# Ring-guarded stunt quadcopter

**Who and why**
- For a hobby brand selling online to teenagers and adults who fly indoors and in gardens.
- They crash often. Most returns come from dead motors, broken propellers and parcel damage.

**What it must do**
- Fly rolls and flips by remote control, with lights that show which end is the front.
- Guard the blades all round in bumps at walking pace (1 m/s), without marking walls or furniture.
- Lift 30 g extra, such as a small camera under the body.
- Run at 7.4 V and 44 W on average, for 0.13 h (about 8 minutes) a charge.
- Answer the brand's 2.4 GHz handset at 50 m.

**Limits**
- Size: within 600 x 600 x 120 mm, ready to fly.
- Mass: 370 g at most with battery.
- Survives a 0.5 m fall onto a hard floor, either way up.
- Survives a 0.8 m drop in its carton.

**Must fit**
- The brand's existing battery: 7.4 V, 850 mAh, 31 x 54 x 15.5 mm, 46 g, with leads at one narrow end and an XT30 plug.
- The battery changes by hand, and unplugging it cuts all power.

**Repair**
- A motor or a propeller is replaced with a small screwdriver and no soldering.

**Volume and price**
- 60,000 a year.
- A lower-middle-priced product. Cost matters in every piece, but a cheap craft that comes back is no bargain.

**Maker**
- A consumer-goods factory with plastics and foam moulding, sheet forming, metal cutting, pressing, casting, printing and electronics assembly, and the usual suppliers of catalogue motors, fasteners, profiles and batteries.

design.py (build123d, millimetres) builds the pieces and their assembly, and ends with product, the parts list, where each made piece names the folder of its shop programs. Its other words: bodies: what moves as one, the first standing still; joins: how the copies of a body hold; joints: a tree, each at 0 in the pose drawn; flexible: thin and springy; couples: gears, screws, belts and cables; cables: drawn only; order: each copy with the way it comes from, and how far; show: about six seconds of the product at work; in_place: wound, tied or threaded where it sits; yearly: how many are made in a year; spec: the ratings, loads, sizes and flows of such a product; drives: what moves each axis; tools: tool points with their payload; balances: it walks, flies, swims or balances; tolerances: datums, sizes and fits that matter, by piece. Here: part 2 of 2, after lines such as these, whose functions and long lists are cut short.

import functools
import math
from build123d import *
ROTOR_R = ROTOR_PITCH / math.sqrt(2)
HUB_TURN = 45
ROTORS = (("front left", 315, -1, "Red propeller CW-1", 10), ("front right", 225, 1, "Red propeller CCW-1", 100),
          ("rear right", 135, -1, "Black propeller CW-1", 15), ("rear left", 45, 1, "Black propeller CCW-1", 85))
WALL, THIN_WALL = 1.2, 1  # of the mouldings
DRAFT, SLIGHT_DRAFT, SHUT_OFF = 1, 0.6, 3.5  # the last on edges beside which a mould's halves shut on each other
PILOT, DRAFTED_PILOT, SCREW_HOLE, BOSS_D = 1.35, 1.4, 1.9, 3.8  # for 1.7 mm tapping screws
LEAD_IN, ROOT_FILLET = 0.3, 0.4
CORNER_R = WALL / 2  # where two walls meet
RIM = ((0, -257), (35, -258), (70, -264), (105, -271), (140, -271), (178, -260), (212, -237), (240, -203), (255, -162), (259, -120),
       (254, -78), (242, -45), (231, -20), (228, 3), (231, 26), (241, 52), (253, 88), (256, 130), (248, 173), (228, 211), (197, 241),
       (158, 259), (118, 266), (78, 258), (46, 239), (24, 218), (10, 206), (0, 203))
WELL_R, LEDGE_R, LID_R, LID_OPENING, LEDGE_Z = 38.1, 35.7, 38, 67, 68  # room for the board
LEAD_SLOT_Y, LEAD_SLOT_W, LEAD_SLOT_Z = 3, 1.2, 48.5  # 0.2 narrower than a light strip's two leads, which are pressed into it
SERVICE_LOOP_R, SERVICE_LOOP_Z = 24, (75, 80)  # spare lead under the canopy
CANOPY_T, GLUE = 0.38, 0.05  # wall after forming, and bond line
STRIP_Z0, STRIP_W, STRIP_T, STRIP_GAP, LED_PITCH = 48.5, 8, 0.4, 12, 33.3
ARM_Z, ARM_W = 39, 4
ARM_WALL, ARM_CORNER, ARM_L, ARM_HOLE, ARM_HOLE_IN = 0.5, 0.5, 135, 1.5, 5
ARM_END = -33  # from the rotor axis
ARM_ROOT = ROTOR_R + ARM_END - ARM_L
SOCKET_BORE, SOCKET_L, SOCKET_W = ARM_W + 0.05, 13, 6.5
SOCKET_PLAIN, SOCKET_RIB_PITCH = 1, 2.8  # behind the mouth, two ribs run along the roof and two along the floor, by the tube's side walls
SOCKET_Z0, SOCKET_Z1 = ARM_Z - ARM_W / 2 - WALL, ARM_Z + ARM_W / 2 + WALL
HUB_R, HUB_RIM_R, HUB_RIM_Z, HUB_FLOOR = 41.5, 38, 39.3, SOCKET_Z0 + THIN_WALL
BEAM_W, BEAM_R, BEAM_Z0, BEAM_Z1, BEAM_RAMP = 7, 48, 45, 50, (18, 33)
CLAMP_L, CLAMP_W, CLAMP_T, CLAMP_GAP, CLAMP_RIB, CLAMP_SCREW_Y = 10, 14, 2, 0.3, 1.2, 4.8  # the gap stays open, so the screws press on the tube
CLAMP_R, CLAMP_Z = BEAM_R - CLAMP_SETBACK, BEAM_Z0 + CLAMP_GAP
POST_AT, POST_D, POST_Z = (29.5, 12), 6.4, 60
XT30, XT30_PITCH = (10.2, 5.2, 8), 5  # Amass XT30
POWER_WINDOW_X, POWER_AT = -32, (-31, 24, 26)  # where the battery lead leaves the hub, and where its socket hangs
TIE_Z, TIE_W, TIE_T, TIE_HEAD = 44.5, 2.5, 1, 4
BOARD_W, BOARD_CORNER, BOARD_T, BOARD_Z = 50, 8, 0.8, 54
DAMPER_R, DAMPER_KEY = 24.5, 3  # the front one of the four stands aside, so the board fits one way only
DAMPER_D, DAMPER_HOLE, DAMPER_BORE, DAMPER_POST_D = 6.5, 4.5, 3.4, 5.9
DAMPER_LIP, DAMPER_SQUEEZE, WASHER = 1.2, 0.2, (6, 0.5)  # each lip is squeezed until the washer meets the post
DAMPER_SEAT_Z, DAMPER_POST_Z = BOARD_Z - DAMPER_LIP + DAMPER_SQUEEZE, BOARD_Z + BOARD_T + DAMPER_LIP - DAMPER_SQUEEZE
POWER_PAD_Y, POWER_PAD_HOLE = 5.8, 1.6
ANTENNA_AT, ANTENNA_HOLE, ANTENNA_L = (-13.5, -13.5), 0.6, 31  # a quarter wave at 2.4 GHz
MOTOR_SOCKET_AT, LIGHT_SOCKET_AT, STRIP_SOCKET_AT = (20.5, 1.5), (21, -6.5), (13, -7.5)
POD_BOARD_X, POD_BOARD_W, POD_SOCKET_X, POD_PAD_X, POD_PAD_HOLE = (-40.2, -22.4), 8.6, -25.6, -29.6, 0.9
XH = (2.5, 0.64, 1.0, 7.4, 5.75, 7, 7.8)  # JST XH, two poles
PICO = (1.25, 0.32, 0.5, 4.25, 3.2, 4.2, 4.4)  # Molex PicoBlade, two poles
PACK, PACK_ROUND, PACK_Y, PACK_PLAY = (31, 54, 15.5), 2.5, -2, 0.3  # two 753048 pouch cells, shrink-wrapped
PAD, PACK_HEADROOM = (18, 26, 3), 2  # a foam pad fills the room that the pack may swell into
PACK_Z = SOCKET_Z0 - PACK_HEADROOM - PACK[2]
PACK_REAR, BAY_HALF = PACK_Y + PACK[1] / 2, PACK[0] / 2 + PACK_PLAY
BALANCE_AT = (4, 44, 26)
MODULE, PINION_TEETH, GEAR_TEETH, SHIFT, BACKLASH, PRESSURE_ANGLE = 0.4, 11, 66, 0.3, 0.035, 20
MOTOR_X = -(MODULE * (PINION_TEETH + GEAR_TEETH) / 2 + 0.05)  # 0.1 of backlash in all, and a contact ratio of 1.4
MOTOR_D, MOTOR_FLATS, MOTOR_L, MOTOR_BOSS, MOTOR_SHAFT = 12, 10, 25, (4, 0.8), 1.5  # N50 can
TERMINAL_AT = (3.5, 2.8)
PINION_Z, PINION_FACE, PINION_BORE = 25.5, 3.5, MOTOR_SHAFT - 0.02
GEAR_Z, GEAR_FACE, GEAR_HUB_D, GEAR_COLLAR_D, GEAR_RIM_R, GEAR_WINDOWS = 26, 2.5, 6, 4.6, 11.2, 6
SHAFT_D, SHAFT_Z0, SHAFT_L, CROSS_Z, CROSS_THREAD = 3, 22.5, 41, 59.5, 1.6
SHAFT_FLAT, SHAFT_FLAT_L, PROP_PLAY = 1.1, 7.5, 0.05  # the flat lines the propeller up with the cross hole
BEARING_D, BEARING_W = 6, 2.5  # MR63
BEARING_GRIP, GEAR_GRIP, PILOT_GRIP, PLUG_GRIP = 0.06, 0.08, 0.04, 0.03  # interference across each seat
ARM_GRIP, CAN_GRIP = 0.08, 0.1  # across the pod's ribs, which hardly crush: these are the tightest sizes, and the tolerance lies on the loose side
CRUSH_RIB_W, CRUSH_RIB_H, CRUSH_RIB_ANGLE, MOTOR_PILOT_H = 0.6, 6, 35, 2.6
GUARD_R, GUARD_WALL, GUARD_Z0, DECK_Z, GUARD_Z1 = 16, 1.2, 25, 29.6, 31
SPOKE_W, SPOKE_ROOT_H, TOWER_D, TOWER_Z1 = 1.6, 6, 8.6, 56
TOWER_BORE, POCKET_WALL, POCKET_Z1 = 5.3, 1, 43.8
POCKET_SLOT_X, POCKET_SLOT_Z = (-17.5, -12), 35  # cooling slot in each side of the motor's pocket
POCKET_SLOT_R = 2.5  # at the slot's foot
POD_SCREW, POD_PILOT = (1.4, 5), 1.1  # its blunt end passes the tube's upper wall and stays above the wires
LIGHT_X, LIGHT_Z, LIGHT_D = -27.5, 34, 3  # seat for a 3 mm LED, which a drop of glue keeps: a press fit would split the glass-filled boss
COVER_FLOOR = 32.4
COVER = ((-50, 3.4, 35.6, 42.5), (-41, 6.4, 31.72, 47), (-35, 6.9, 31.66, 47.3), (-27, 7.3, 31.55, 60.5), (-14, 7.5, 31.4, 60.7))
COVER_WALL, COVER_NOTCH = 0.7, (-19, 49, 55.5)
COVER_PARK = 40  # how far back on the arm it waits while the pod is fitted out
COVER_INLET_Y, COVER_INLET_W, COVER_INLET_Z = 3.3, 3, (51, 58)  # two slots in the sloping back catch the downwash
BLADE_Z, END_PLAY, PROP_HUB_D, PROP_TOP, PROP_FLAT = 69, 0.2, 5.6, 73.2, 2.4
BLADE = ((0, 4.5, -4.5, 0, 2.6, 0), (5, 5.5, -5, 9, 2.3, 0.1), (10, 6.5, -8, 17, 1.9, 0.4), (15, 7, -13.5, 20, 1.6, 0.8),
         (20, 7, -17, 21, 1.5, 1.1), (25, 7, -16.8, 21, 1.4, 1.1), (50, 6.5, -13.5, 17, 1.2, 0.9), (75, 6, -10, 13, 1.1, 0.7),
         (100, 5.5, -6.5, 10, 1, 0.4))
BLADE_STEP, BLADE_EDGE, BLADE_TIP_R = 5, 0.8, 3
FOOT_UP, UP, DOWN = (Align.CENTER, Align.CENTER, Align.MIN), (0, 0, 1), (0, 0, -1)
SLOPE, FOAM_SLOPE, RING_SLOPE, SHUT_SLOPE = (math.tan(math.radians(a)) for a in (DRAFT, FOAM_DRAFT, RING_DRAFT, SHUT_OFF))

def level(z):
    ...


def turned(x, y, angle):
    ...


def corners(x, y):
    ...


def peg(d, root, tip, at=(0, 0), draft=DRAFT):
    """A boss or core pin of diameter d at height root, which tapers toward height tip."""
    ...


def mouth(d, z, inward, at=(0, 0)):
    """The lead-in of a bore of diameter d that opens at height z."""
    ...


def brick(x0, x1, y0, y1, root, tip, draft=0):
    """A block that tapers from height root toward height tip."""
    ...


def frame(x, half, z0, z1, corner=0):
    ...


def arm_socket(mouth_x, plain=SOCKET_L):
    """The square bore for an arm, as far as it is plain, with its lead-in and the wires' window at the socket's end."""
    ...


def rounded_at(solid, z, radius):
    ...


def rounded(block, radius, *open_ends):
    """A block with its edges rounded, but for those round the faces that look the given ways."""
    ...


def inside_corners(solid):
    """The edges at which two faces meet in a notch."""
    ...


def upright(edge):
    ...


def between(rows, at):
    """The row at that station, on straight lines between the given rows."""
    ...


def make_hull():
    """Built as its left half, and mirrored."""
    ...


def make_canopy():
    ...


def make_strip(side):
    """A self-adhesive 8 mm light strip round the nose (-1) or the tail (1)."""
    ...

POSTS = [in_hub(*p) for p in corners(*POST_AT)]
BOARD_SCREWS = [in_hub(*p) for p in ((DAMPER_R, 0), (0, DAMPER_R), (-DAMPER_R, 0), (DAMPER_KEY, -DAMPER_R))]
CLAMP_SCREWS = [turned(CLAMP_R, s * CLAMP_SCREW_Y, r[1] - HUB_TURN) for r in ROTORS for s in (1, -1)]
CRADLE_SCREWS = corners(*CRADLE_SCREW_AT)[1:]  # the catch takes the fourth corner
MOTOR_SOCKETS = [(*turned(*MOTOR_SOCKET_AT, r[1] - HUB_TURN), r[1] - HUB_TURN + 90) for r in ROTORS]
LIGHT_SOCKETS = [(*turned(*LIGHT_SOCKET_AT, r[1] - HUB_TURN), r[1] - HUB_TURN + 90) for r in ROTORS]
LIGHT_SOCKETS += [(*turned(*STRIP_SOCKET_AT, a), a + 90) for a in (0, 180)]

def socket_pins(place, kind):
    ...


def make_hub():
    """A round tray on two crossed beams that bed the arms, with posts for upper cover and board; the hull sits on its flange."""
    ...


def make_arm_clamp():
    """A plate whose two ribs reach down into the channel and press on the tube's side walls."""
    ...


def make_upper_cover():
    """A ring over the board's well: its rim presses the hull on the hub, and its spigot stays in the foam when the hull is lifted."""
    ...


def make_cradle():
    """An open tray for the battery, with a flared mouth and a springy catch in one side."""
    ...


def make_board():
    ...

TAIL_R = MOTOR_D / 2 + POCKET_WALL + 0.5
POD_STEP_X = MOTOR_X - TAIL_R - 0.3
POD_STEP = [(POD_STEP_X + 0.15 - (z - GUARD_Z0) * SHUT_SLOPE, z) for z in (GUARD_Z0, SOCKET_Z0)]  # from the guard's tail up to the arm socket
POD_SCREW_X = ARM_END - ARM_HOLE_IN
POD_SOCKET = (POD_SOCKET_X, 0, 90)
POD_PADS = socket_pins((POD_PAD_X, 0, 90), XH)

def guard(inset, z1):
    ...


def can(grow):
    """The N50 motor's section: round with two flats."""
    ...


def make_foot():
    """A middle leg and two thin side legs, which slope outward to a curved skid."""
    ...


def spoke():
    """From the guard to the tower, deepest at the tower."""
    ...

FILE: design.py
def make_pod():
    """Bearing tower, motor pocket, gear guard, foot, light well and arm socket in one moulding."""
    half, mouth_x, screw, motor = SOCKET_W / 2, ARM_END - SOCKET_L, (POD_SCREW_X, 0), (MOTOR_X, 0)
    foot, pocket_wall, pilot, pocket_room = make_foot(), can(POCKET_WALL + 0.2), can(-PILOT_GRIP / 2), can(0.02)
    with BuildPart() as seat:
        extrude(pilot, amount=MOTOR_PILOT_H)
        fillet(seat.faces().sort_by(Axis.Z)[0].edges(), ROOT_FILLET)
    with BuildPart() as tower:
        add(peg(TOWER_D, DECK_Z, TOWER_Z1, draft=SLIGHT_DRAFT))
        with PolarLocations(0, 3, -90, 270):
            add(spoke())
        extrude(Pos(MOTOR_X, 0, GUARD_Z1) * pocket_wall, amount=POCKET_Z1 - GUARD_Z1, taper=SLIGHT_DRAFT)
        # web from the tower to the motor pocket
        web = ((GUARD_Z1, MOTOR_X, WALL * 0.85), (POCKET_Z1 - 1, MOTOR_X + TAIL_R - 1, WALL * 0.7), (TOWER_Z1 - 1, -TOWER_D / 2 + 0.7, WALL * 0.6))
        add(Solid.make_loft([Wire.make_polygon([(x, -h, z), (0, -h, z), (0, h, z), (x, h, z)]) for z, x, h in web], ruled=True))
        fillet(inside_corners(tower.part).filter_by(upright), CORNER_R)
    with BuildPart() as pod:
        add(guard(0, GUARD_Z1))
        add(guard(GUARD_WALL, GUARD_Z1), mode=Mode.SUBTRACT)
        with BuildSketch(level(DECK_Z)):
            with Locations(motor):
                Circle(TAIL_R - 0.3)
            Rectangle(-MOTOR_X, TOWER_D - 2, align=(Align.MAX, Align.CENTER))
        extrude(amount=GUARD_Z1 - DECK_Z)
        add(tower.part)
        # arm socket and light well
        add(brick(mouth_x, MOTOR_X, -half, half, SOCKET_Z0, SOCKET_Z1, DRAFT))
        add(brick(ARM_END, POD_STEP_X + 1, -half, half, SOCKET_Z0, LIGHT_Z - WALL, DRAFT))
        pad = [(x, MOTOR_X - TAIL_R + WALL, half + more, z) for (x, z), more in zip(POD_STEP, (0.35, 0.2))]
        add(Solid.make_loft([Wire.make_polygon([(x0, -h, z), (x1, -h, z), (x1, h, z), (x0, h, z)]) for x0, x1, h, z in pad], ruled=True))
        add(peg(LIGHT_D + 2, LIGHT_Z - WALL, LIGHT_Z - LIGHT_D, (LIGHT_X, 0)))
        add(peg(BOSS_D, SOCKET_Z0, COVER_FLOOR, screw))
        add([peg(BOSS_D, SOCKET_Z1, POCKET_Z1, screw), brick(POD_STEP_X - 0.3, MOTOR_X, 0.3 - half, half - 0.3, SOCKET_Z1, POCKET_Z1, DRAFT)])
        add(foot)
        add(arm_socket(mouth_x, SOCKET_PLAIN), mode=Mode.SUBTRACT)
        with BuildSketch(Plane((ARM_END, 0, ARM_Z), x_dir=(0, 1, 0), z_dir=(1, 0, 0))) as bore:
            RectangleRounded(SOCKET_BORE, SOCKET_BORE, ARM_CORNER)
            with GridLocations(SOCKET_RIB_PITCH, ARM_W - ARM_GRIP + CRUSH_RIB_W, 2, 2):
                Circle(CRUSH_RIB_W / 2, mode=Mode.SUBTRACT)
            fillet(bore.vertices().filter_by(lambda v: min(abs(v.X), abs(v.Y)) < ARM_W / 2 - ARM_CORNER), CRUSH_RIB_W / 2)
        extrude(amount=SOCKET_PLAIN - SOCKET_L, mode=Mode.SUBTRACT)
        add(rounded(brick(ARM_END + WALL, POD_STEP_X - 0.3, -ARM_W / 2, ARM_W / 2, LIGHT_Z, SOCKET_Z1 + 1, -SLIGHT_DRAFT), CORNER_R, UP, DOWN), mode=Mode.SUBTRACT)
        add(peg(LIGHT_D + 2 * GLUE, LIGHT_Z, LIGHT_Z - LIGHT_D, (LIGHT_X, 0), 0), mode=Mode.SUBTRACT)
        add([peg(PILOT, COVER_FLOOR, ARM_Z, screw, 0), peg(POD_PILOT, POCKET_Z1, ARM_Z, screw, 0)], mode=Mode.SUBTRACT)
        # seat for the N50 motor: a straight pilot sets the gears' centres, four ribs steady the can, and two slots cool it
        add(Pos(MOTOR_X, 0, GUARD_Z1) * seat.part, mode=Mode.SUBTRACT)
        extrude(Pos(MOTOR_X, 0, GUARD_Z1 + MOTOR_PILOT_H) * pocket_room, amount=MOTOR_L, taper=-DRAFT, mode=Mode.SUBTRACT)
        add(peg(MOTOR_D / 2, GUARD_Z1, DECK_Z, motor), mode=Mode.SUBTRACT)
        add(rounded(brick(*POCKET_SLOT_X, -MOTOR_D, MOTOR_D, POCKET_SLOT_Z, POCKET_Z1 + 1, -DRAFT), POCKET_SLOT_R, UP, (0, 1, 0), (0, -1, 0)), mode=Mode.SUBTRACT)
        with BuildSketch(level(GUARD_Z1 + MOTOR_PILOT_H)):
            with Locations(motor):
                with Locations(*corners(*turned((MOTOR_D - CAN_GRIP + CRUSH_RIB_W) / 2, 0, CRUSH_RIB_ANGLE))):
                    Circle(CRUSH_RIB_W / 2)
        extrude(amount=CRUSH_RIB_H)
        # seats for two MR63 bearings
        add(peg(TOWER_BORE, TOWER_Z1, DECK_Z, draft=SLIGHT_DRAFT), mode=Mode.SUBTRACT)
        for z, inward in ((DECK_Z, 1), (TOWER_Z1, -1)):
            add([peg(BEARING_D - BEARING_GRIP, z, z + inward * BEARING_W, draft=0), mouth(BEARING_D - BEARING_GRIP, z, inward)], mode=Mode.SUBTRACT)
    return pod.part


def make_pod_board():
    """Ends the arm's motor wires in a socket, so that a worn motor is unplugged."""
    x0, x1 = POD_BOARD_X
    with BuildPart() as board:
        with BuildSketch():
            with Locations(((x0 + x1) / 2, 0)):
                Rectangle(x1 - x0, POD_BOARD_W)
            for places, d in (([(POD_SCREW_X, 0)], ARM_HOLE), (POD_PADS, POD_PAD_HOLE), (socket_pins(POD_SOCKET, XH), XH[2])):
                with Locations(*places):
                    Circle(d / 2, mode=Mode.SUBTRACT)
        extrude(amount=BOARD_T)
    return board.part


def cover_body(wall):
    """The motor cover's outside, or with a wall the room in it."""
    rows = [(x + wall * (0.9 if k == 0 else 0.6 if k in (2, 3) else 0), half - wall, z0 + wall, z1 - wall) for k, (x, half, z0, z1) in enumerate(COVER)]
    corner = 1.2 - 0.7 * wall
    return Solid.make_loft([frame(*row, corner) for row in rows], ruled=True)


def cover_openings():
    """Notches that show the motor's top and let light and air out, and the air's inlets."""
    x, z0, z1 = COVER_NOTCH
    front = COVER[-1][0]
    less, start = (front - x) * SHUT_SLOPE, LIGHT_X - 3
    side = Solid.make_loft([frame(x, MOTOR_D - less, z0 + less, z1 - less), frame(front, MOTOR_D, z0, z1)], ruled=True)
    rows = [(x, half, (x - start) * SHUT_SLOPE) for x, half in ((start, 4.2), (POD_STEP_X, 4.65), (POD_STEP_X + 3, 8), (front, 8.4))]
    floor = Solid.make_loft([frame(x, half, GUARD_Z0 - more, COVER_FLOOR + more) for x, half, more in rows], ruled=True)
    low, high = COVER_INLET_Z
    rows = [(x, (x - (COVER[2][0] + COVER[3][0]) / 2) * SHUT_SLOPE) for x in (COVER[2][0], COVER[3][0] + 2)]
    inlet = Solid.make_loft([frame(x, COVER_INLET_W / 2 + more, low - more, high + more) for x, more in rows], ruled=True)
    return [side, floor, *(Pos(0, s * COVER_INLET_Y) * inlet for s in (1, -1))]


def make_motor_cover():
    """A sleeve that slides along the arm over wires and motor; a rib in its roof keeps the motor down."""
    nose, front, roof = COVER[0][0], COVER[-1][0], COVER[-2][3] - COVER_WALL / 2
    motor_top, hole = GUARD_Z1 + MOTOR_L + MOTOR_BOSS[1] + 0.35, ARM_W / 2 + 0.15
    with BuildPart() as cover:
        add(cover_body(0))
        add(cover_body(COVER_WALL), mode=Mode.SUBTRACT)
        add(cover_openings(), mode=Mode.SUBTRACT)
        add(brick(nose, nose + 2, -hole, hole, ARM_Z - hole, ARM_Z + hole), mode=Mode.SUBTRACT)
        rib = ((COVER[-2][0] - 1.3, 0.62, 0.17, motor_top + 0.6), (COVER[-2][0], 0.6, 0.15, roof), (front, 0.46, 0, roof))
        add(Solid.make_loft([frame(x, half, motor_top - drop, top) for x, half, drop, top in rib], ruled=True))
        add(peg(SCREW_HOLE, GUARD_Z1, LIGHT_Z, (POD_SCREW_X, 0), 0), mode=Mode.SUBTRACT)
    return cover.part


def tip_radius(teeth, shift):
    return MODULE * (teeth / 2 + 1 + shift)


def gear_section(teeth, shift):
    """Involute teeth, the first one on +x."""
    pressure, pitch = math.radians(PRESSURE_ANGLE), MODULE * teeth / 2
    base, tip = pitch * math.cos(pressure), tip_radius(teeth, shift)
    root = tip - 2.25 * MODULE
    involute = lambda a: math.tan(a) - a
    thick = MODULE * (math.pi / 2 + 2 * shift * math.tan(pressure)) - BACKLASH
    half = lambda r: math.degrees(thick / 2 / pitch + involute(pressure) - involute(math.acos(min(base / r, 1))))
    start = max(root, base)
    flank = (start, (start + tip) / 2, tip)
    step, edges = 360 / teeth, []
    for a in (step * k for k in range(teeth)):
        for s in (-1, 1):
            edges.append(Edge.make_three_point_arc(*(turned(r, 0, a + s * half(r)) for r in flank)))
            if start > root:
                edges.append(Edge.make_line(*(turned(r, 0, a + s * half(r)) for r in (root, start))))
        edges.append(Edge.make_three_point_arc(*(turned(tip, 0, a + s * half(tip)) for s in (-1, 0, 1))))
        edges.append(Edge.make_three_point_arc(*(turned(root, 0, a + t) for t in (half(root), step / 2, step - half(root)))))
    return Face(Wire(edges))


def make_main_gear():
    teeth, top, dish, bore = gear_section(GEAR_TEETH, -SHIFT), GEAR_Z + GEAR_FACE, (GEAR_FACE - THIN_WALL) / 2, SHAFT_D - GEAR_GRIP
    with BuildPart() as gear:
        extrude(level(GEAR_Z) * teeth, amount=GEAR_FACE, dir=(0, 0, 1))
        for face, web in ((GEAR_Z, GEAR_Z + dish), (top, top - dish)):
            add(rounded_at(peg(2 * GEAR_RIM_R, face, web, draft=15), web, ROOT_FILLET), mode=Mode.SUBTRACT)
        add([peg(GEAR_HUB_D, GEAR_Z + dish, SHAFT_Z0), peg(GEAR_COLLAR_D + 0.2, top - dish, DECK_Z)])
        with BuildSketch(level(GEAR_Z)) as windows:
            with PolarLocations(GEAR_RIM_R - 3.6, GEAR_WINDOWS):
                Polygon((-2, -1.4), (2, -2.8), (2, 2.8), (-2, 1.4), align=None)
            fillet(windows.vertices(), 0.7)
        extrude(amount=GEAR_FACE, mode=Mode.SUBTRACT)
        add([peg(bore, SHAFT_Z0, DECK_Z, draft=0), mouth(bore, SHAFT_Z0, 1)], mode=Mode.SUBTRACT)
    return gear.part


KNURL_L = GEAR_Z + GEAR_FACE - SHAFT_Z0


def make_rotor_shaft():
    """Drawn rod, knurled for the gear at its foot, with a flat and a cross hole for the propeller at its head."""
    with BuildPart() as shaft:
        Cylinder(SHAFT_D / 2, SHAFT_L, align=FOOT_UP)
        chamfer(shaft.edges().filter_by(GeomType.CIRCLE), LEAD_IN)
        add(brick(-SHAFT_D, SHAFT_D, SHAFT_FLAT, SHAFT_D, SHAFT_L - SHAFT_FLAT_L, SHAFT_L), mode=Mode.SUBTRACT)
        with Locations((0, 0, CROSS_Z - SHAFT_Z0)):
            Cylinder(CROSS_THREAD / 2, 2 * SHAFT_D, rotation=(90, 0, 0), mode=Mode.SUBTRACT)
    return shaft.part


def blade_stations():
    """Each section of the anticlockwise propeller: x, its mean line as three (y, z), and its thickness.

    The sections are pitched about their middles, which keeps the trailing edge 2 mm above the motor cover.
    """
    out, tip = [], BLADE[-1][0]
    for x in range(-tip, tip + 1, BLADE_STEP):
        _, lead, trail, angle, thick, camber = between(BLADE, abs(x))
        rise, middle = math.tan(math.radians(angle)), (lead + trail) / 2
        line = [(y if x >= 0 else -y, BLADE_Z + (y - middle) * rise + lift) for y, lift in ((trail, -camber), (middle, 0), (lead, -camber))]
        out.append((x, sorted(line), thick))
    return out


def blade_face(x, line, lifts):
    return Edge.make_spline([Vector(x, y, z + lift) for (y, z), lift in zip(line, lifts)], parameters=[0, 1, 2])


@functools.cache
def make_propeller_ccw():
    sections, bottom, span = [], TOWER_Z1 + END_PLAY, 2 * BLADE[-1][0]
    for x, line, thick in blade_stations():
        top, under = (blade_face(x, line, (s * BLADE_EDGE / 2, s * thick / 2, s * BLADE_EDGE / 2)) for s in (1, -1))
        sections.append(Wire([top, Edge.make_line(top @ 1, under @ 1), under, Edge.make_line(under @ 0, top @ 0)]))
    with BuildPart() as propeller:
        add(Solid.make_loft(sections))
        tips = [e for e in propeller.edges() if abs(abs(e.center().X) - span / 2) < 0.01 and e.length < 2 * BLADE_EDGE]
        for edge in tips:
            x, y = edge.center().X, edge.center().Y
            sx, sy = math.copysign(1, x), math.copysign(1, y)
            with BuildSketch(level(bottom)):
                with Locations((x, y)):
                    Rectangle(2 * BLADE_TIP_R, 2 * BLADE_TIP_R)
                with Locations((x - sx * (BLADE_TIP_R + 0.1), y - sy * (BLADE_TIP_R - 0.1))):
                    Circle(BLADE_TIP_R + 0.5, mode=Mode.SUBTRACT)
            extrude(amount=PROP_TOP - bottom, mode=Mode.SUBTRACT)
        add([peg(PROP_HUB_D + 0.2, BLADE_Z, bottom + 0.5, draft=SLIGHT_DRAFT), peg(PROP_HUB_D + 0.2, BLADE_Z, PROP_TOP, draft=8)])
        add(peg(GEAR_COLLAR_D, bottom, bottom + 0.5, draft=-30))
        add(brick(-3, 3, PROP_FLAT, PROP_HUB_D, bottom, CROSS_Z + 2), mode=Mode.SUBTRACT)
        # a D-shaped bore, whose step stops on the shaft's end with the cross holes in line
        with BuildSketch(level(bottom)):
            Circle((SHAFT_D + PROP_PLAY) / 2)
            with Locations((0, SHAFT_FLAT + PROP_PLAY / 2)):
                Rectangle(SHAFT_D, SHAFT_D, align=(Align.CENTER, Align.MIN), mode=Mode.SUBTRACT)
        extrude(amount=SHAFT_Z0 + SHAFT_L - bottom, mode=Mode.SUBTRACT)
        add([mouth(SHAFT_D + PROP_PLAY, bottom, 1), peg(SHAFT_D - 1.2, SHAFT_Z0 + SHAFT_L, PROP_TOP - 2)], mode=Mode.SUBTRACT)
        with Locations((0, 0, CROSS_Z)):
            Cylinder(CROSS_THREAD / 2 + 0.05, 2 * PROP_HUB_D, rotation=(90, 0, 0), mode=Mode.SUBTRACT)
    return propeller.part


def make_propeller_cw():
    other = make_propeller_ccw()
    with BuildPart() as propeller:
        add(other)
        mirror(about=Plane.YZ, mode=Mode.REPLACE)
    return propeller.part


# ================================================================ bought parts
def make_arm():
    """Pultruded carbon tube, cut to length and cross-drilled; the wires run in it."""
    with BuildPart() as arm:
        with BuildSketch(Plane.YZ):
            RectangleRounded(ARM_W, ARM_W, ARM_CORNER)
            Rectangle(ARM_W - 2 * ARM_WALL, ARM_W - 2 * ARM_WALL, mode=Mode.SUBTRACT)
        extrude(amount=ARM_L)
        with Locations((ARM_HOLE_IN, 0), (ARM_L - ARM_HOLE_IN, 0)):
            Cylinder(ARM_HOLE / 2, ARM_W, mode=Mode.SUBTRACT)
    return arm.part


def make_pinion():
    teeth = gear_section(PINION_TEETH, SHIFT)
    with BuildPart() as pinion:
        extrude(teeth, amount=PINION_FACE, dir=(0, 0, 1))
        add([peg(PINION_BORE, 0, PINION_FACE, draft=0), mouth(PINION_BORE, PINION_FACE, -1)], mode=Mode.SUBTRACT)
    return pinion.part


def make_motor_can():
    section = can(0)
    with BuildPart() as motor:
        extrude(section, amount=MOTOR_L)
        chamfer(motor.faces().sort_by(Axis.Z)[0].edges(), LEAD_IN)
        add([peg(MOTOR_BOSS[0], 0, -MOTOR_BOSS[1], draft=0), peg(MOTOR_BOSS[0], MOTOR_L, MOTOR_L + MOTOR_BOSS[1], draft=0)])
        with Locations(*((TERMINAL_AT[0], s * TERMINAL_AT[1], MOTOR_L) for s in (1, -1))):
            Box(1.5, 0.4, 2, align=FOOT_UP)
        add(peg(MOTOR_SHAFT + 0.04, -MOTOR_BOSS[1], MOTOR_L - 1, draft=0), mode=Mode.SUBTRACT)
    return motor.part


def make_motor_shaft():
    with BuildPart() as shaft:
        add(peg(MOTOR_SHAFT, PINION_Z - GUARD_Z1, MOTOR_L - 1.1, draft=0))
    return shaft.part


def make_bearing_inner():
    with BuildPart() as ring:
        Cylinder(SHAFT_D / 2 + 0.45, BEARING_W, align=FOOT_UP)
        Cylinder(SHAFT_D / 2, BEARING_W, align=FOOT_UP, mode=Mode.SUBTRACT)
    return ring.part


def make_bearing_outer():
    """The outer ring with its two shields."""
    with BuildPart() as ring:
        Cylinder(BEARING_D / 2, BEARING_W, align=FOOT_UP)
        Cylinder(SHAFT_D / 2 + 0.5, BEARING_W, align=FOOT_UP, mode=Mode.SUBTRACT)
        with Locations((0, 0, 0), (0, 0, BEARING_W)):
            Cylinder(BEARING_D / 2 - 0.45, 0.4, mode=Mode.SUBTRACT)
    return ring.part


def make_pod_light():
    with BuildPart() as lamp:
        Cylinder(LIGHT_D / 2, 5.16, align=FOOT_UP)
        fillet(lamp.edges().sort_by(Axis.Z)[-1], LIGHT_D / 2 - 0.1)
        Cylinder(1.9, 1, align=FOOT_UP)
        with GridLocations(0, 2.5, 1, 2):
            Box(0.5, 0.5, 4, align=(Align.CENTER, Align.CENTER, Align.MAX))
    return lamp.part


def make_screw(d, length, point, head=(3.2, 1.3)):
    """A cross-recessed pan head screw; point is the length of a tapping screw's tip."""
    across, high = head
    with BuildPart() as screw:
        Cylinder(across / 2, high, align=FOOT_UP)
        fillet(screw.edges().sort_by(Axis.Z)[-1], 0.6)
        add([peg(d, 0, point - length, draft=0), peg(d, point - length, -length, draft=27)])
        with Locations((0, 0, high)):
            Box(d, 0.4, high + 0.1, mode=Mode.SUBTRACT)
            Box(0.4, d, high + 0.1, mode=Mode.SUBTRACT)
    return screw.part


def make_washer_screw():
    across, thick = WASHER
    plain = make_screw(1.7, 5 + thick, 1.36)
    with BuildPart() as screw:
        Cylinder(across / 2, thick, align=FOOT_UP)
        with Locations((0, 0, thick)):
            add(plain)
    return screw.part


def plug_section(kind, less=0):
    """A plug's outline inside its socket, with the rib that keys it."""
    _, _, _, long, wide, *_ = kind
    with BuildSketch() as section:
        Rectangle(long - 1.2 - less, wide - 1.4 - less)
        Rectangle(long / 4, wide / 2, align=(Align.CENTER, Align.MIN))
    return section.sketch


def make_socket(kind):
    pitch, pin, _, long, wide, high, _ = kind
    section = plug_section(kind, PLUG_GRIP)
    with BuildPart() as socket:
        Box(long, wide, high, align=FOOT_UP)
        extrude(level(WALL) * section, amount=high, mode=Mode.SUBTRACT)
        with GridLocations(pitch, 0, 2, 1):
            Box(pin, pin, BOARD_T + 1.6, align=(Align.CENTER, Align.CENTER, Align.MAX))
    return socket.part


def make_plug(kind):
    section = plug_section(kind)
    with BuildPart() as plug:
        extrude(level(WALL) * section, amount=kind[6])
        with Locations((0, 0, WALL + kind[6])):
            Box(kind[3] - 0.4, kind[4] - 1.4, 0.7, align=(Align.CENTER, Align.CENTER, Align.MAX))
    return plug.part


def power_tongue(less=0):
    """The XT30's mating section, keyed by two cut corners."""
    with BuildSketch() as section:
        Rectangle(XT30[0] - 1.2 - less, XT30[1] - 1.2 - less)
        chamfer(section.vertices().group_by(Axis.X)[0], 1.2)
    return section.sketch


def make_power_socket():
    tongue = power_tongue(PLUG_GRIP)
    with BuildPart() as socket:
        Box(*XT30, align=FOOT_UP)
        extrude(tongue, amount=5, mode=Mode.SUBTRACT)
        add([peg(2, XT30[2], XT30[2] + 2.5, (s * XT30_PITCH / 2, 0), 0) for s in (1, -1)])
    return socket.part


def make_power_plug():
    tongue = power_tongue()
    with BuildPart() as plug:
        Box(XT30[0], XT30[1], 6, align=(Align.CENTER, Align.CENTER, Align.MAX))
        extrude(tongue, amount=5)
        add([peg(2.4, -6, -8.5, (s * XT30_PITCH / 2, 0), 0) for s in (1, -1)])
    return plug.part


def make_balance_plug():
    """JST XH, three poles; its wires enter at y = 0."""
    with BuildPart() as plug:
        Box(8.2, 7.8, 4.1, align=(Align.CENTER, Align.MIN, Align.CENTER))
        with Locations((0, 7.8, 0)):
            with GridLocations(XH[0], 0, 3, 1):
                Box(1, 6, 1, mode=Mode.SUBTRACT)
    return plug.part


def make_battery():
    with BuildPart() as pack:
        Box(*PACK, align=FOOT_UP)
        fillet(pack.edges(), PACK_ROUND)
    return pack.part


def make_pad():
    """Hangs from z = 0; its rear edge is skived, so that the pack slides under it."""
    with BuildPart() as pad:
        Box(*PAD, align=(Align.CENTER, Align.CENTER, Align.MAX))
        chamfer(pad.edges().filter_by(Axis.X).group_by(Axis.Z)[0].sort_by(Axis.Y)[-1], PACK_HEADROOM)
    return pad.part


def make_damper():
    with BuildPart() as grommet:
        add([peg(DAMPER_D, 0, -DAMPER_LIP, draft=0), peg(DAMPER_HOLE, 0, BOARD_T, draft=0), peg(DAMPER_D, BOARD_T, BOARD_T + DAMPER_LIP, draft=0)])
        Cylinder(DAMPER_BORE / 2, 10, mode=Mode.SUBTRACT)
    return grommet.part


MOTOR_WIRE, LIGHT_WIRE, POWER_WIRE = 1.1, 0.7, 1.8  # AWG 24, AWG 30, AWG 18
TIED_POST_D = DAMPER_POST_D - 2 * (TIE_Z - HUB_FLOOR) * math.tan(math.radians(SLIGHT_DRAFT))


def make_tie():
    """Drawn tight round a board post and the two battery leads beside it."""
    with BuildPart() as tie:
        with BuildSketch():
            SlotOverall(TIED_POST_D + 2 * (POWER_WIRE + TIE_T), TIED_POST_D + 2 * TIE_T, rotation=90)
            with Locations((-TIED_POST_D / 2, 0)):
                Rectangle(TIE_HEAD - 1, TIE_HEAD, align=(Align.MAX, Align.CENTER))
            SlotOverall(TIED_POST_D + 2 * POWER_WIRE, TIED_POST_D, rotation=90, mode=Mode.SUBTRACT)
        extrude(amount=TIE_W)
    return tie.part


def make_aerial():
    with BuildPart() as aerial:
        add([peg(ANTENNA_HOLE + 0.3, 0, ANTENNA_L, draft=0), peg(ANTENNA_HOLE - 0.1, 0, -BOARD_T - 1, draft=0)])
    return aerial.part


# ================================================================ places
HUB = Rot(0, 0, HUB_TURN)
PODS = [Rot(0, 0, r[1]) * Pos(ROTOR_R, 0) for r in ROTORS]
SPINS = [pod * Rot(0, 0, r[4]) for pod, r in zip(PODS, ROTORS)]
FLIP = Rot(180, 0, 0)
BOARD_TOP = BOARD_Z + BOARD_T
POD_BOARD_TOP = POCKET_Z1 + BOARD_T
POD_PLUG = Pos(POD_SOCKET_X, 0, POD_BOARD_TOP) * Rot(0, 0, POD_SOCKET[2])
POWER = Pos(*POWER_AT) * Rot(90, 0, 0)
BEARING_ZS = (DECK_Z, TOWER_Z1 - BEARING_W)


def on_board(place):
    return HUB * Pos(place[0], place[1], BOARD_TOP) * Rot(0, 0, place[2])


if __name__ == "__main__":
    ccw, cw = make_propeller_ccw(), make_propeller_cw()
    pod, cover, arm, gear, pinion, shaft = make_pod(), make_motor_cover(), make_arm(), make_main_gear(), make_pinion(), make_rotor_shaft()
    motor, motor_shaft, inner, outer, light = make_motor_can(), make_motor_shaft(), make_bearing_inner(), make_bearing_outer(), make_pod_light()
    short, long = (make_screw(1.7, length, 1.36) for length in (5, 8))
    cross, blunt, collared = make_screw(CROSS_THREAD, 5, 0.2), make_screw(*POD_SCREW, 0.2, (2.7, 1.15)), make_washer_screw()
    damper, clamp, pod_board = make_damper(), make_arm_clamp(), make_pod_board()
    motor_socket, motor_plug, light_socket, light_plug = make_socket(XH), make_plug(XH), make_socket(PICO), make_plug(PICO)
    assembly = Compound(children=[
        Location() * make_hull(),  # Hull-1
        Location() * make_canopy(),  # Canopy-1
        Location() * make_strip(-1),  # Front LED strip-1
        Location() * make_strip(1),  # Rear LED strip-1
        HUB * make_hub(),  # Hub-1
        HUB * make_upper_cover(),  # Upper cover-1
        Location() * make_cradle(),  # Battery cradle-1
        Pos(0, PACK_Y, PACK_Z) * make_battery(),  # Battery-1
        Pos(0, PACK_Y, SOCKET_Z0) * make_pad(),  # Battery pad-1
        POWER * make_power_socket(),  # Power socket-1
        POWER * make_power_plug(),  # Battery plug-1
        Pos(-DAMPER_R, 0, TIE_Z) * make_tie(),  # Cable tie-1
        Pos(*BALANCE_AT) * make_balance_plug(),  # Balance plug-1
        HUB * Pos(0, 0, BOARD_Z) * make_board(),  # Control board-1
        HUB * Pos(*ANTENNA_AT, BOARD_TOP) * make_aerial(),  # Aerial-1
        *[HUB * Pos(*at, BOARD_Z) * damper for at in BOARD_SCREWS],  # Board damper
        *[on_board(at) * motor_socket for at in MOTOR_SOCKETS],  # Motor socket
        *[on_board(at) * motor_plug for at in MOTOR_SOCKETS],  # Motor plug
        *[on_board(at) * light_socket for at in LIGHT_SOCKETS],  # Light socket
        *[on_board(at) * light_plug for at in LIGHT_SOCKETS],  # Light plug
        *[p * Pos(ARM_END - ARM_L, 0, ARM_Z) * arm for p in PODS],  # Arm
        *[Rot(0, 0, r[1]) * Pos(CLAMP_R, 0) * clamp for r in ROTORS],  # Arm clamp
        *[p * pod for p in PODS],  # Pod
        *[p * Pos(0, 0, POCKET_Z1) * pod_board for p in PODS],  # Pod board
        *[p * POD_PLUG * motor_socket for p in PODS],  # Pod socket
        *[p * POD_PLUG * motor_plug for p in PODS],  # Pod plug
        *[p * cover for p in PODS],  # Motor cover
        *[p * Pos(MOTOR_X, 0, GUARD_Z1) * motor for p in PODS],  # Motor
        *[p * Pos(MOTOR_X, 0, GUARD_Z1) * motor_shaft for p in PODS],  # Motor shaft
        *[p * Pos(MOTOR_X, 0, PINION_Z) * pinion for p in PODS],  # Pinion
        *[p * Rot(0, 0, 180 / GEAR_TEETH) * gear for p in PODS],  # Main gear
        *[p * Pos(0, 0, SHAFT_Z0) * shaft for p in SPINS],  # Rotor shaft
        *[p * Pos(0, 0, z) * outer for p in PODS for z in BEARING_ZS],  # Bearing outer ring
        *[p * Pos(0, 0, z) * inner for p in PODS for z in BEARING_ZS],  # Bearing inner ring
        *[p * Pos(LIGHT_X, 0, LIGHT_Z + 1) * FLIP * light for p in PODS],  # Pod LED
        SPINS[0] * cw,  # Red propeller CW-1
        SPINS[1] * ccw,  # Red propeller CCW-1
        SPINS[2] * cw,  # Black propeller CW-1
        SPINS[3] * ccw,  # Black propeller CCW-1
        *[p * Pos(0, PROP_FLAT, CROSS_Z) * Rot(-90, 0, 0) * cross for p in SPINS],  # Propeller screw
        *[p * Pos(POD_SCREW_X, 0, POD_BOARD_TOP) * blunt for p in PODS],  # Pod screw
        *[p * Pos(POD_SCREW_X, 0, COVER_FLOOR - COVER_WALL) * FLIP * short for p in PODS],  # Cover screw
        *[HUB * Pos(*at, CLAMP_Z + CLAMP_T) * long for at in CLAMP_SCREWS],  # Clamp screw
        *[HUB * Pos(*at, POST_Z - WALL) * FLIP * long for at in POSTS],  # Hull screw
        *[Pos(*at, SOCKET_Z0 - WALL) * FLIP * long for at in CRADLE_SCREWS],  # Cradle screw
        *[HUB * Pos(*at, DAMPER_POST_Z) * collared for at in BOARD_SCREWS],  # Board screw
    ])


# ================================================================ wiring
def spot(place, *point):
    return [round(v, 3) for v in (place * Pos(*point)).position]


def way(place, *direction):
    return [round(v, 4) for v in (place * Pos(*direction)).position - place.position]


def cable(d, colour, *stretches):
    """Each stretch is a place and its (point, direction) pairs."""
    return {"d": d, "finish": f"{colour} plastic", "through": [["frame", spot(at, *p), way(at, *t)] for at, pairs in stretches for p, t in pairs]}

def arm_cables(k):
    """From the plugs over the board's edge, back along the hub's channel, and through the arm to pod board and light; then the motor's own leads.

    All four plugs have plus on pin 1. A clockwise drive has a red and blue pair; an anticlockwise one has a white and black pair,
    which makes half a twist and is soldered to the pod board the other way round.
    """
    root, pod, out, back = Rot(0, 0, ROTORS[k][1]), PODS[k], (1, 0, 0), (-1, 0, 0)
    wires, twisted, turn_x, turn_z, edge = [], ROTORS[k][2] > 0, ARM_ROOT - 1, ARM_Z + 4, BOARD_W / 2

    def through_arm(drop, y, z):
        r = turn_z - z
        return [((drop, y, BOARD_Z - 3), DOWN), ((drop - (BOARD_Z - 3 - turn_z - r), y, turn_z + r), back), ((turn_x, y, turn_z + r), back),
                ((turn_x - r, y, turn_z), DOWN), ((turn_x, y, z), out), ((BEAM_R, y, z), out)]

    for s, arm_colour, motor_colour, light_colour in zip((-1, 1), ("black", "white") if twisted else ("red", "blue"), ("red", "blue"), ("yellow", "green")):
        y, z, pin_y = s * 0.7, ARM_Z, s * XH[0] / 2
        x0, y0, top = MOTOR_SOCKET_AT[0], MOTOR_SOCKET_AT[1] + (-pin_y if twisted else pin_y), BOARD_TOP + WALL + XH[6]
        drop = edge + 2.6 + (1.3 if twisted and s > 0 else 0)
        wires.append(cable(MOTOR_WIRE, arm_colour,
                           (root, [((x0, y0, top), UP), (((x0 + drop) / 2, y0, top + (drop - x0) / 2), out), ((drop, y0, top), DOWN), *through_arm(drop, y, z)]),
                           (pod, [((ARM_END - 0.4, y, z), out), ((POD_PAD_X, pin_y, z + 3.8), UP), ((POD_PAD_X, pin_y, POCKET_Z1), UP)])))
        tag_x, tag_y, tag_z = MOTOR_X + TERMINAL_AT[0] - 0.75, s * TERMINAL_AT[1], GUARD_Z1 + MOTOR_L + 1.4
        wires.append(cable(MOTOR_WIRE, motor_colour,
                           (pod, [((POD_SOCKET_X, pin_y, POD_BOARD_TOP + WALL + XH[6]), UP), ((POD_SOCKET_X + 4, tag_y - s * 0.6, tag_z), out), ((tag_x, tag_y, tag_z), out)])))
        z, drop = ARM_Z - 0.95, edge + 1.2
        x0, y0, top = LIGHT_SOCKET_AT[0], LIGHT_SOCKET_AT[1] + s * PICO[0] / 2, BOARD_TOP + WALL + PICO[6]
        wires.append(cable(LIGHT_WIRE, light_colour,
                           (root, [((x0, y0, top), UP), (((x0 + drop) / 2, y0, top + (drop - x0) / 2), out), ((drop, y0, top), DOWN), *through_arm(drop, y, z)]),
                           (pod, [((ARM_END + 1, y, z), out), ((LIGHT_X - 0.25, s * 1.25, z), out)])))
    return wires


def strip_cables(k):
    """From the plug once round under the canopy, down the well, along the slot under the hull and up to the strip's end.

    The loop is 150 mm of spare lead: the hull lifts clear of the hub before it is unplugged, and is plugged in before it is lowered.
    """
    side = 1 - 2 * k  # the front strip is fed on the left, the rear one on the right
    wall_x, wires = max(x for x, y in RIM if y == LEAD_SLOT_Y), []
    for s, colour in ((-1, "red"), (1, "black")):
        x0, y0, top = spot(on_board(LIGHT_SOCKETS[len(ROTORS) + k]), s * PICO[0] / 2, 0, WALL + PICO[6])
        y, z, drop = LEAD_SLOT_Y + s * side * LEAD_SLOT_W / 4, LEAD_SLOT_Z - 0.5, LEDGE_R - 3
        along, pad_z, r, loop_z = (side, 0, 0), STRIP_Z0 + STRIP_W / 2 + s * 2, SERVICE_LOOP_R + s * LIGHT_WIRE / 2, SERVICE_LOOP_Z[k]
        loop = [((*turned(side * r, 0, a), loop_z), (*turned(0, side, a), 0)) for a in range(60, 301, 60)]
        wires.append(cable(LIGHT_WIRE, colour, (Location(), [
            ((x0, y0, top), UP), ((x0, y0, LEDGE_Z - 2), UP), *loop, ((side * r, y - 2, LEDGE_Z), (0.3 * side, 0.2 * side, -0.9)), ((side * drop, y, BOARD_Z + 2), DOWN),
            ((side * drop, y, z + 3.5), DOWN), ((side * (drop + 3.5), y, z), along), ((side * (wall_x - 0.5), y, z), along),
            ((side * (wall_x + 2.5), y - side * 2.5, (z + pad_z) / 2 + 0.5), (0.2 * side, -side, 0.4)),
            ((side * (wall_x + 0.3), LEAD_SLOT_Y - side * (STRIP_GAP / 2 + 0.5), pad_z + 1), (0, -side, 0))])))
    return wires


def supply_cables():
    """The board's lead is tied to a post and hangs out through the hub's window; the pack's lead curves round to it."""
    wires, rear, fore = [], (0, 1, 0), (0, -1, 0)
    px, py, pz = POWER_AT
    for s, colour in ((1, "red"), (-1, "black")):
        tied, x, bend = s * (TIED_POST_D + POWER_WIRE) / 2, px + s * XT30_PITCH / 2, 10 - s * XT30_PITCH / 2
        wires.append(cable(POWER_WIRE, colour, (Location(), [
            ((-DAMPER_R, s * POWER_PAD_Y, BOARD_Z), DOWN), ((-DAMPER_R, tied, TIE_Z + TIE_W), DOWN), ((-DAMPER_R, tied, TIE_Z), DOWN),
            ((POWER_WINDOW_X + 1, tied, HUB_FLOOR - 0.5), (-0.5, 0, -0.87)), ((x, tied + 9, pz), rear), ((x, py - XT30[2] - 2.5, pz), rear)])))
        cups = py + 8.5
        wires.append(cable(POWER_WIRE, colour, (Location(), [
            ((x + 2 * bend, PACK_REAR, pz), rear), ((x + 2 * bend, cups + 12, pz), rear), ((x + bend, cups + 12 + bend, pz), (-1, 0, 0)),
            ((x, cups + 12, pz), fore), ((x, cups, pz), fore)])))
    x, y, z = BALANCE_AT
    for s, colour in ((-1, "black"), (0, "blue"), (1, "red")):
        wires.append(cable(LIGHT_WIRE, colour, (Location(), [((x + s, PACK_REAR, z), rear), ((x + s * XH[0], y, z), rear)])))
    return wires


# ================================================================ product
def copies(name, count):
    return [f"{name}-{n + 1}" for n in range(count)]


def put(names, direction, travel):
    return {"put": names.split(", ") if isinstance(names, str) else names, "from": list(direction), "travel": travel}


def bearing(n, which):
    return [f"Bearing {ring} ring-{2 * n - 1 + which}" for ring in ("outer", "inner")]


def drive_steps(n):
    """One arm with its pod, built aside and run before it goes on the craft.

    The arm's leads come with their plugs crimped on; their bare ends are threaded from the hub's end, and soldered to pod board and light.
    The plugs don't pass the motor cover's nose, so the cover is slipped over the arm's outer end before that goes into the pod; it waits on the arm, and slides home last.
    The shaft goes through the lower bearing while a sleeve down the open tower backs its inner ring; the upper bearing follows,
    pushed on both rings, with the shaft's foot and the tower on the anvil.
    """
    inward = way(PODS[n - 1], -1, 0, 0)
    return [{"group": f"motor {n}", "steps": [{"put": [f"Motor-{n}", f"Motor shaft-{n}"]}, put(f"Pinion-{n}", DOWN, 8)]},
            {"group": f"spindle {n}", "steps": [{"put": [f"Rotor shaft-{n}"]}, put(f"Main gear-{n}", DOWN, 10)]},
            {"group": f"pod board {n}", "steps": [{"put": [f"Pod board-{n}"]}, put(f"Pod socket-{n}", UP, 6)]},
            {"group": f"drive {n}", "steps": [
                {"put": [f"Pod-{n}"]}, put(bearing(n, 0), DOWN, 35), put(f"@spindle {n}", DOWN, 70), put(bearing(n, 1), UP, 14),
                put(f"Arm-{n}", inward, 18), put(f"Pod LED-{n}", UP, 16), put(f"@pod board {n}", UP, 16), put(f"Pod screw-{n}", UP, 8),
                put(f"@motor {n}", UP, 35), put(f"Pod plug-{n}", UP, 12), put(f"Motor cover-{n}", inward, COVER_PARK), put(f"Cover screw-{n}", DOWN, 8)]}]


NUMBERS = range(1, len(ROTORS) + 1)
RATIO = GEAR_TEETH / PINION_TEETH
MOTOR_NAME = "N50 brushed DC motor 7.4 V 22 W, 12 x 10 x 25, 1.5 mm shaft, 29000 rpm under load"
BEARING_NAME = "MR63ZZ ball bearing 3 x 6 x 2.5"
RED, BLACK = "#f0482c plastic", "#1c1c1e plastic"
SCREW = lambda size: {"bought": size, "finish": "blackened steel"}
SELF_TAPPING = lambda d, length, pitch: {"material": "steel", "threads": [{"male": True, "d": d, "pitch": -pitch, "from": [0, 0, 0], "to": [0, 0, -length]}]}

product = {
    "name": "Ring-guarded",
    "yearly": 60000,
    "pieces": {
        "Hull": {"folder": "hull", "material": "foam", "finish": "#26282b foam"},
        "Canopy": {"folder": "canopy", "material": "ABS", "finish": "white plastic"},
        "Hub": {"folder": "hub", "material": "ABS", "finish": BLACK},
        "Upper cover": {"folder": "upper_cover", "material": "ABS", "finish": BLACK},
        "Battery cradle": {"folder": "battery_cradle", "material": "ABS", "finish": BLACK},
        "Control board": {"folder": "control_board", "material": "FR4", "finish": "green plastic"},
        "Pod board": {"folder": "pod_board", "material": "FR4", "finish": "black plastic"},
        "Arm clamp": {"folder": "arm_clamp", "material": "ABS", "finish": BLACK},
        "Pod": {"folder": "pod", "material": "PA6-GF30", "finish": BLACK},  # glass-filled: it bears the motor's heat and hardly swells
        "Motor cover": {"folder": "motor_cover", "material": "PA6", "finish": BLACK},
        "Main gear": {"folder": "main_gear", "material": "acetal (POM)", "finish": "white plastic"},
        "Rotor shaft": {"folder": "rotor_shaft", "material": "aluminium 7075-T6", "finish": "aluminium"},  # this saves 6 g against the heavy foam
        "Red propeller CW": {"folder": "propeller_cw", "material": "PP", "finish": RED},
        "Red propeller CCW": {"folder": "propeller_ccw", "material": "PP", "finish": RED},
        "Black propeller CW": {"folder": "propeller_cw", "material": "PP", "finish": BLACK},
        "Black propeller CCW": {"folder": "propeller_ccw", "material": "PP", "finish": BLACK},
        "Arm": {"bought": "pultruded carbon fibre square tube 4 x 4 x 0.5, 135 long", "material": "carbon fibre", "finish": "black plastic", "grams": 1.5},
        "Pinion": {"bought": "brass motor pinion, module 0.4, 11 teeth, press fit for a 1.5 mm shaft", "material": "brass", "finish": "brass", "grams": 0.4},
        "Motor": {"bought": MOTOR_NAME, "finish": "zinc steel", "grams": 11},
        "Motor shaft": {"bought": MOTOR_NAME, "finish": "steel", "grams": 0.4},
        "Bearing outer ring": {"bought": BEARING_NAME, "finish": "steel", "grams": 0.2},
        "Bearing inner ring": {"bought": BEARING_NAME, "finish": "steel", "grams": 0.1},
        "Battery": {"bought": "2S lithium-polymer battery 7.4 V 850 mAh 25C with protection and thermistor", "finish": "silver plastic", "grams": 46},
        "Battery pad": {"bought": "self-adhesive foam pad 18 x 26 x 3", "material": "foam", "finish": "black foam", "grams": 0.1},
        "Cable tie": {"bought": "nylon cable tie 2.5 x 100", "material": "PA6", "finish": "black plastic", "grams": 0.1},
        "Aerial": {"bought": "2.4 GHz wire antenna, 31 mm", "material": "copper", "finish": "grey plastic", "grams": 0.1},
        "Battery plug": {"bought": "XT30 plug 15 A", "finish": "yellow plastic", "material": "PA6", "grams": 1},
        "Power socket": {"bought": "XT30 socket 15 A", "finish": "yellow plastic", "material": "PA6", "grams": 1},
        "Balance plug": {"bought": "JST XHP-3 plug", "finish": "white plastic", "material": "PA6", "grams": 0.3},
        **{name: {"bought": "JST B2B-XH-A socket 3 A", "finish": "white plastic", "grams": 0.3} for name in ("Motor socket", "Pod socket")},
        **{name: {"bought": "JST XHP-2 plug 3 A", "finish": "white plastic", "material": "PA6", "grams": 0.2} for name in ("Motor plug", "Pod plug")},
        "Light socket": {"bought": "Molex PicoBlade 53047-0210 socket 1 A", "finish": "white plastic", "grams": 0.1},
        "Light plug": {"bought": "Molex PicoBlade 51021-0200 plug 1 A", "finish": "white plastic", "material": "PA6", "grams": 0.05},
        "Pod LED": {"bought": "LED 3", "finish": "clear"},
        "Front LED strip": {"bought": "blue LED strip 7.4 V 1.5 W, 8 mm, self-adhesive", "finish": "#a9b8ff plastic", "flexible": True, "grams": 9},
        "Rear LED strip": {"bought": "red LED strip 7.4 V 1.5 W, 8 mm, self-adhesive", "finish": "#ff6a70 plastic", "flexible": True, "grams": 9},
        "Board damper": {"bought": "silicone grommet, bore 3.4, for a 4.5 hole in 0.8 sheet", "material": "silicone", "finish": "grey rubber", "grams": 0.08},
        "Propeller screw": SCREW("ISO7045 M1.6x5"),  # precoated with thread locker
        "Pod screw": {**SCREW("blunt cross-head tapping screw PB 1.4 x 5"), **SELF_TAPPING(*POD_SCREW, 0.45), "grams": 0.1},
        "Board screw": {**SCREW("cross-head tapping screw PWA 1.7 x 5 with a 6 mm collar"), **SELF_TAPPING(1.7, 5, 0.64), "grams": 0.25},
        "Cover screw": SCREW("TAPPING 1.7x5"),
        **{name: SCREW("TAPPING 1.7x8") for name in ("Clamp screw", "Hull screw", "Cradle screw")},
    },
    "bodies": {
        "frame": ["Hub-1"],
        **{f"{r[0]} rotor": [f"Rotor shaft-{n}", f"Main gear-{n}", r[3], f"Propeller screw-{n}", bearing(n, 0)[1], bearing(n, 1)[1]] for n, r in zip(NUMBERS, ROTORS)},
        **{f"{r[0]} armature": [f"Motor shaft-{n}", f"Pinion-{n}"] for n, r in zip(NUMBERS, ROTORS)},
    },
    "joins": [
        ["Canopy-1", "Hull-1", "glue"], ["Front LED strip-1", "Hull-1", "glue"], ["Rear LED strip-1", "Hull-1", "glue"],
        ["Battery-1", "Battery cradle-1", "snap"], ["Battery pad-1", "Hub-1", "glue"], ["Cable tie-1", "Hub-1", "tie"],
        ["Aerial-1", "Control board-1", "solder"], *([f"Pod socket-{n}", f"Pod board-{n}", "solder"] for n in NUMBERS),
        *([f"Arm clamp-{n}", f"Arm-{n}", "clamp"] for n in NUMBERS), *([f"Pod LED-{n}", f"Pod-{n}", "glue"] for n in NUMBERS),
        *([f"{kind} socket-{n + 1}", "Control board-1", "solder"] for kind, count in (("Motor", 4), ("Light", 6)) for n in range(count)),
        # the plugs hold by their contact springs and detents, and pull off by hand
        ["Battery plug-1", "Power socket-1", "press"],
        *([f"{kind} plug-{n + 1}", f"{kind} socket-{n + 1}", "press"] for kind, count in (("Motor", 4), ("Pod", 4), ("Light", 6)) for n in range(count)),
        # ribs grip each arm in its pod, and a screw pins it; the inner rings are a push fit and turn with the shaft by friction
        *([a, b, "press"] for n in NUMBERS for a, b in (
            (f"Arm-{n}", f"Pod-{n}"), (f"Motor-{n}", f"Pod-{n}"),
            (f"Pinion-{n}", f"Motor shaft-{n}"), (f"Main gear-{n}", f"Rotor shaft-{n}"),
            *((bearing(n, k)[0], f"Pod-{n}") for k in (0, 1)), *((bearing(n, k)[1], f"Rotor shaft-{n}") for k in (0, 1)))),
    ],
    "joints": [
        *({"name": f"{r[0]} rotor", "type": "hinge", "on": "frame", "moves": f"{r[0]} rotor", "at": spot(p, 0, 0, BLADE_Z), "axis": [0, 0, r[2]]} for p, r in zip(PODS, ROTORS)),
        *({"name": f"{r[0]} motor", "type": "hinge", "on": "frame", "moves": f"{r[0]} armature", "at": spot(p, MOTOR_X, 0, GUARD_Z1), "axis": [0, 0, r[2]]} for p, r in zip(PODS, ROTORS)),
    ],
    "couples": [{"follows": f"{r[0]} motor", "drive": f"{r[0]} rotor", "ratio": -RATIO, "between": [f"Pinion-{n}", f"Main gear-{n}"]} for n, r in zip(NUMBERS, ROTORS)],
    # 2.1 and 3.8 mN m at the motor, 6:1 at 88%; 4850 rpm at the rotor
    "drives": [{"joint": f"{r[0]} rotor", "by": [f"Motor-{n}", f"Motor shaft-{n}"], "rated": 0.011, "peak": 0.02, "speed": 29100} for n, r in zip(NUMBERS, ROTORS)],
    "tools": [{"on": "Battery cradle-1", "at": [0, 0, PACK_Z - WALL], "payload_kg": 0.03}],
    "balances": True,
    # one core pin forms the motor's pilot and its ribs; it is held so that the ribs still touch the can in the widest pocket
    "tolerances": {"Pod": {"features": [{"at": [MOTOR_X + (MOTOR_D - PILOT_GRIP) / 2, 0, GUARD_Z1 + MOTOR_PILOT_H / 2], "size": [0, CAN_GRIP]}]}},
    # Battery rail, 7.4 V, 7.8 A in flight and 12.5 A at most: pack with its protection, XT30 plug and socket, AWG 18 leads, the board's planes.
    #   Pulling the plug is the only stop; the firmware also cuts the motors when the signal is lost.
    # Motors, 1.8 A each in hover: MOSFETs Q1 to Q4 (17 A) with diodes D1 to D4, sockets J1 to J4, an AWG 24 pair in each arm, the pod's socket.
    #   A stalled motor would draw 6.5 A. The controller reads each one's current at shunts R41 to R44 and holds it to 3 A;
    #   it stops a motor that draws so much at under half throttle for 0.3 s (a blocked rotor), and eases all four when their mean passes 2.2 A for 30 s.
    # Pod lights, 15 mA each: resistors and MOSFET Q5, sockets J5 to J8, an AWG 30 pair in each arm.
    # Light strips, 0.2 A each: resettable fuses F1 and F2 (0.35 A, trip at 0.75 A), Q5, sockets J9 and J10, an AWG 30 pair in each slot under the hull.
    # Logic rail, 3.3 V, 50 mA: regulator U4 feeds controller U1, motion sensor U2 and radio U3 on the board; the aerial is a wire.
    "cables": [*(c for k in range(len(ROTORS)) for c in arm_cables(k)), *strip_cables(0), *strip_cables(1), *supply_cables()],
    "order": [
        *(step for n in NUMBERS for step in drive_steps(n)),
        {"group": "board", "steps": [{"put": ["Control board-1"]}, put(copies("Motor socket", 4) + copies("Light socket", 6) + ["Aerial-1"], UP, 6),
                                     put(copies("Board damper", 4), UP, 6)]},
        {"group": "hull", "steps": [{"put": ["Hull-1"]}, {"put": ["Front LED strip-1"], "in_place": "wound"}, {"put": ["Rear LED strip-1"], "in_place": "wound"}]},
        {"put": ["Hub-1"]},
        put("Battery pad-1", DOWN, 12),
        *(put(f"@drive {n}", UP, 30) for n in NUMBERS),
        put(copies("Arm clamp", 4), UP, 12),
        put(copies("Clamp screw", 8), UP, 12),
        # the board comes with its battery lead soldered on, whose socket drops through the hub's window
        put("@board", UP, 20),
        put(copies("Board screw", 4), UP, 14),
        {"put": ["Cable tie-1"], "in_place": "tied"},
        put(copies("Motor plug", 4) + copies("Light plug", 4), UP, 12),
        # the propellers go on while a straight driver still reaches their screws
        put([r[3] for r in ROTORS], UP, 25),
        *(put(f"Propeller screw-{n}", way(SPINS[n - 1], 0, 1, 0), 8) for n in NUMBERS),
        # the strips are plugged in with the hull held above the hub
        put(copies("Light plug", 6)[4:], UP, 12),
        put("@hull", UP, 60),
        # the hub's posts clock the upper cover, and it is backed through the open roof while its screws are driven
        put("Upper cover-1", UP, 40),
        put(copies("Hull screw", 4), DOWN, 34),
        put("Battery cradle-1", DOWN, 40),
        put(copies("Cradle screw", 3), DOWN, 28),
        put("Power socket-1", DOWN, 14),
        put("Canopy-1", UP, 40),
        put("Battery-1", (0, 1, 0), 70),
        put("Balance plug-1", (0, 1, 0), 20),
        put("Battery plug-1", (0, 1, 0), 10),
    ],
    "show": [{"light": True, "seconds": 0.5},
             {"move": {f"{r[0]} rotor": 720 for r in ROTORS}, "seconds": 2},
             {"move": {f"{r[0]} rotor": 3600 for r in ROTORS}, "seconds": 3.5, "steady": True}],
    "spec": {
        "size": [527, 547, None],
        "grams": 286,
        "volts": 7.4,
        "watts": 44,
        "run_hours": 0.13,
        "loads": [{"on": f"Pod-{n}", "newtons": 1.3, "way": [0, 0, 1]} for n in NUMBERS],  # full thrust
    },
}
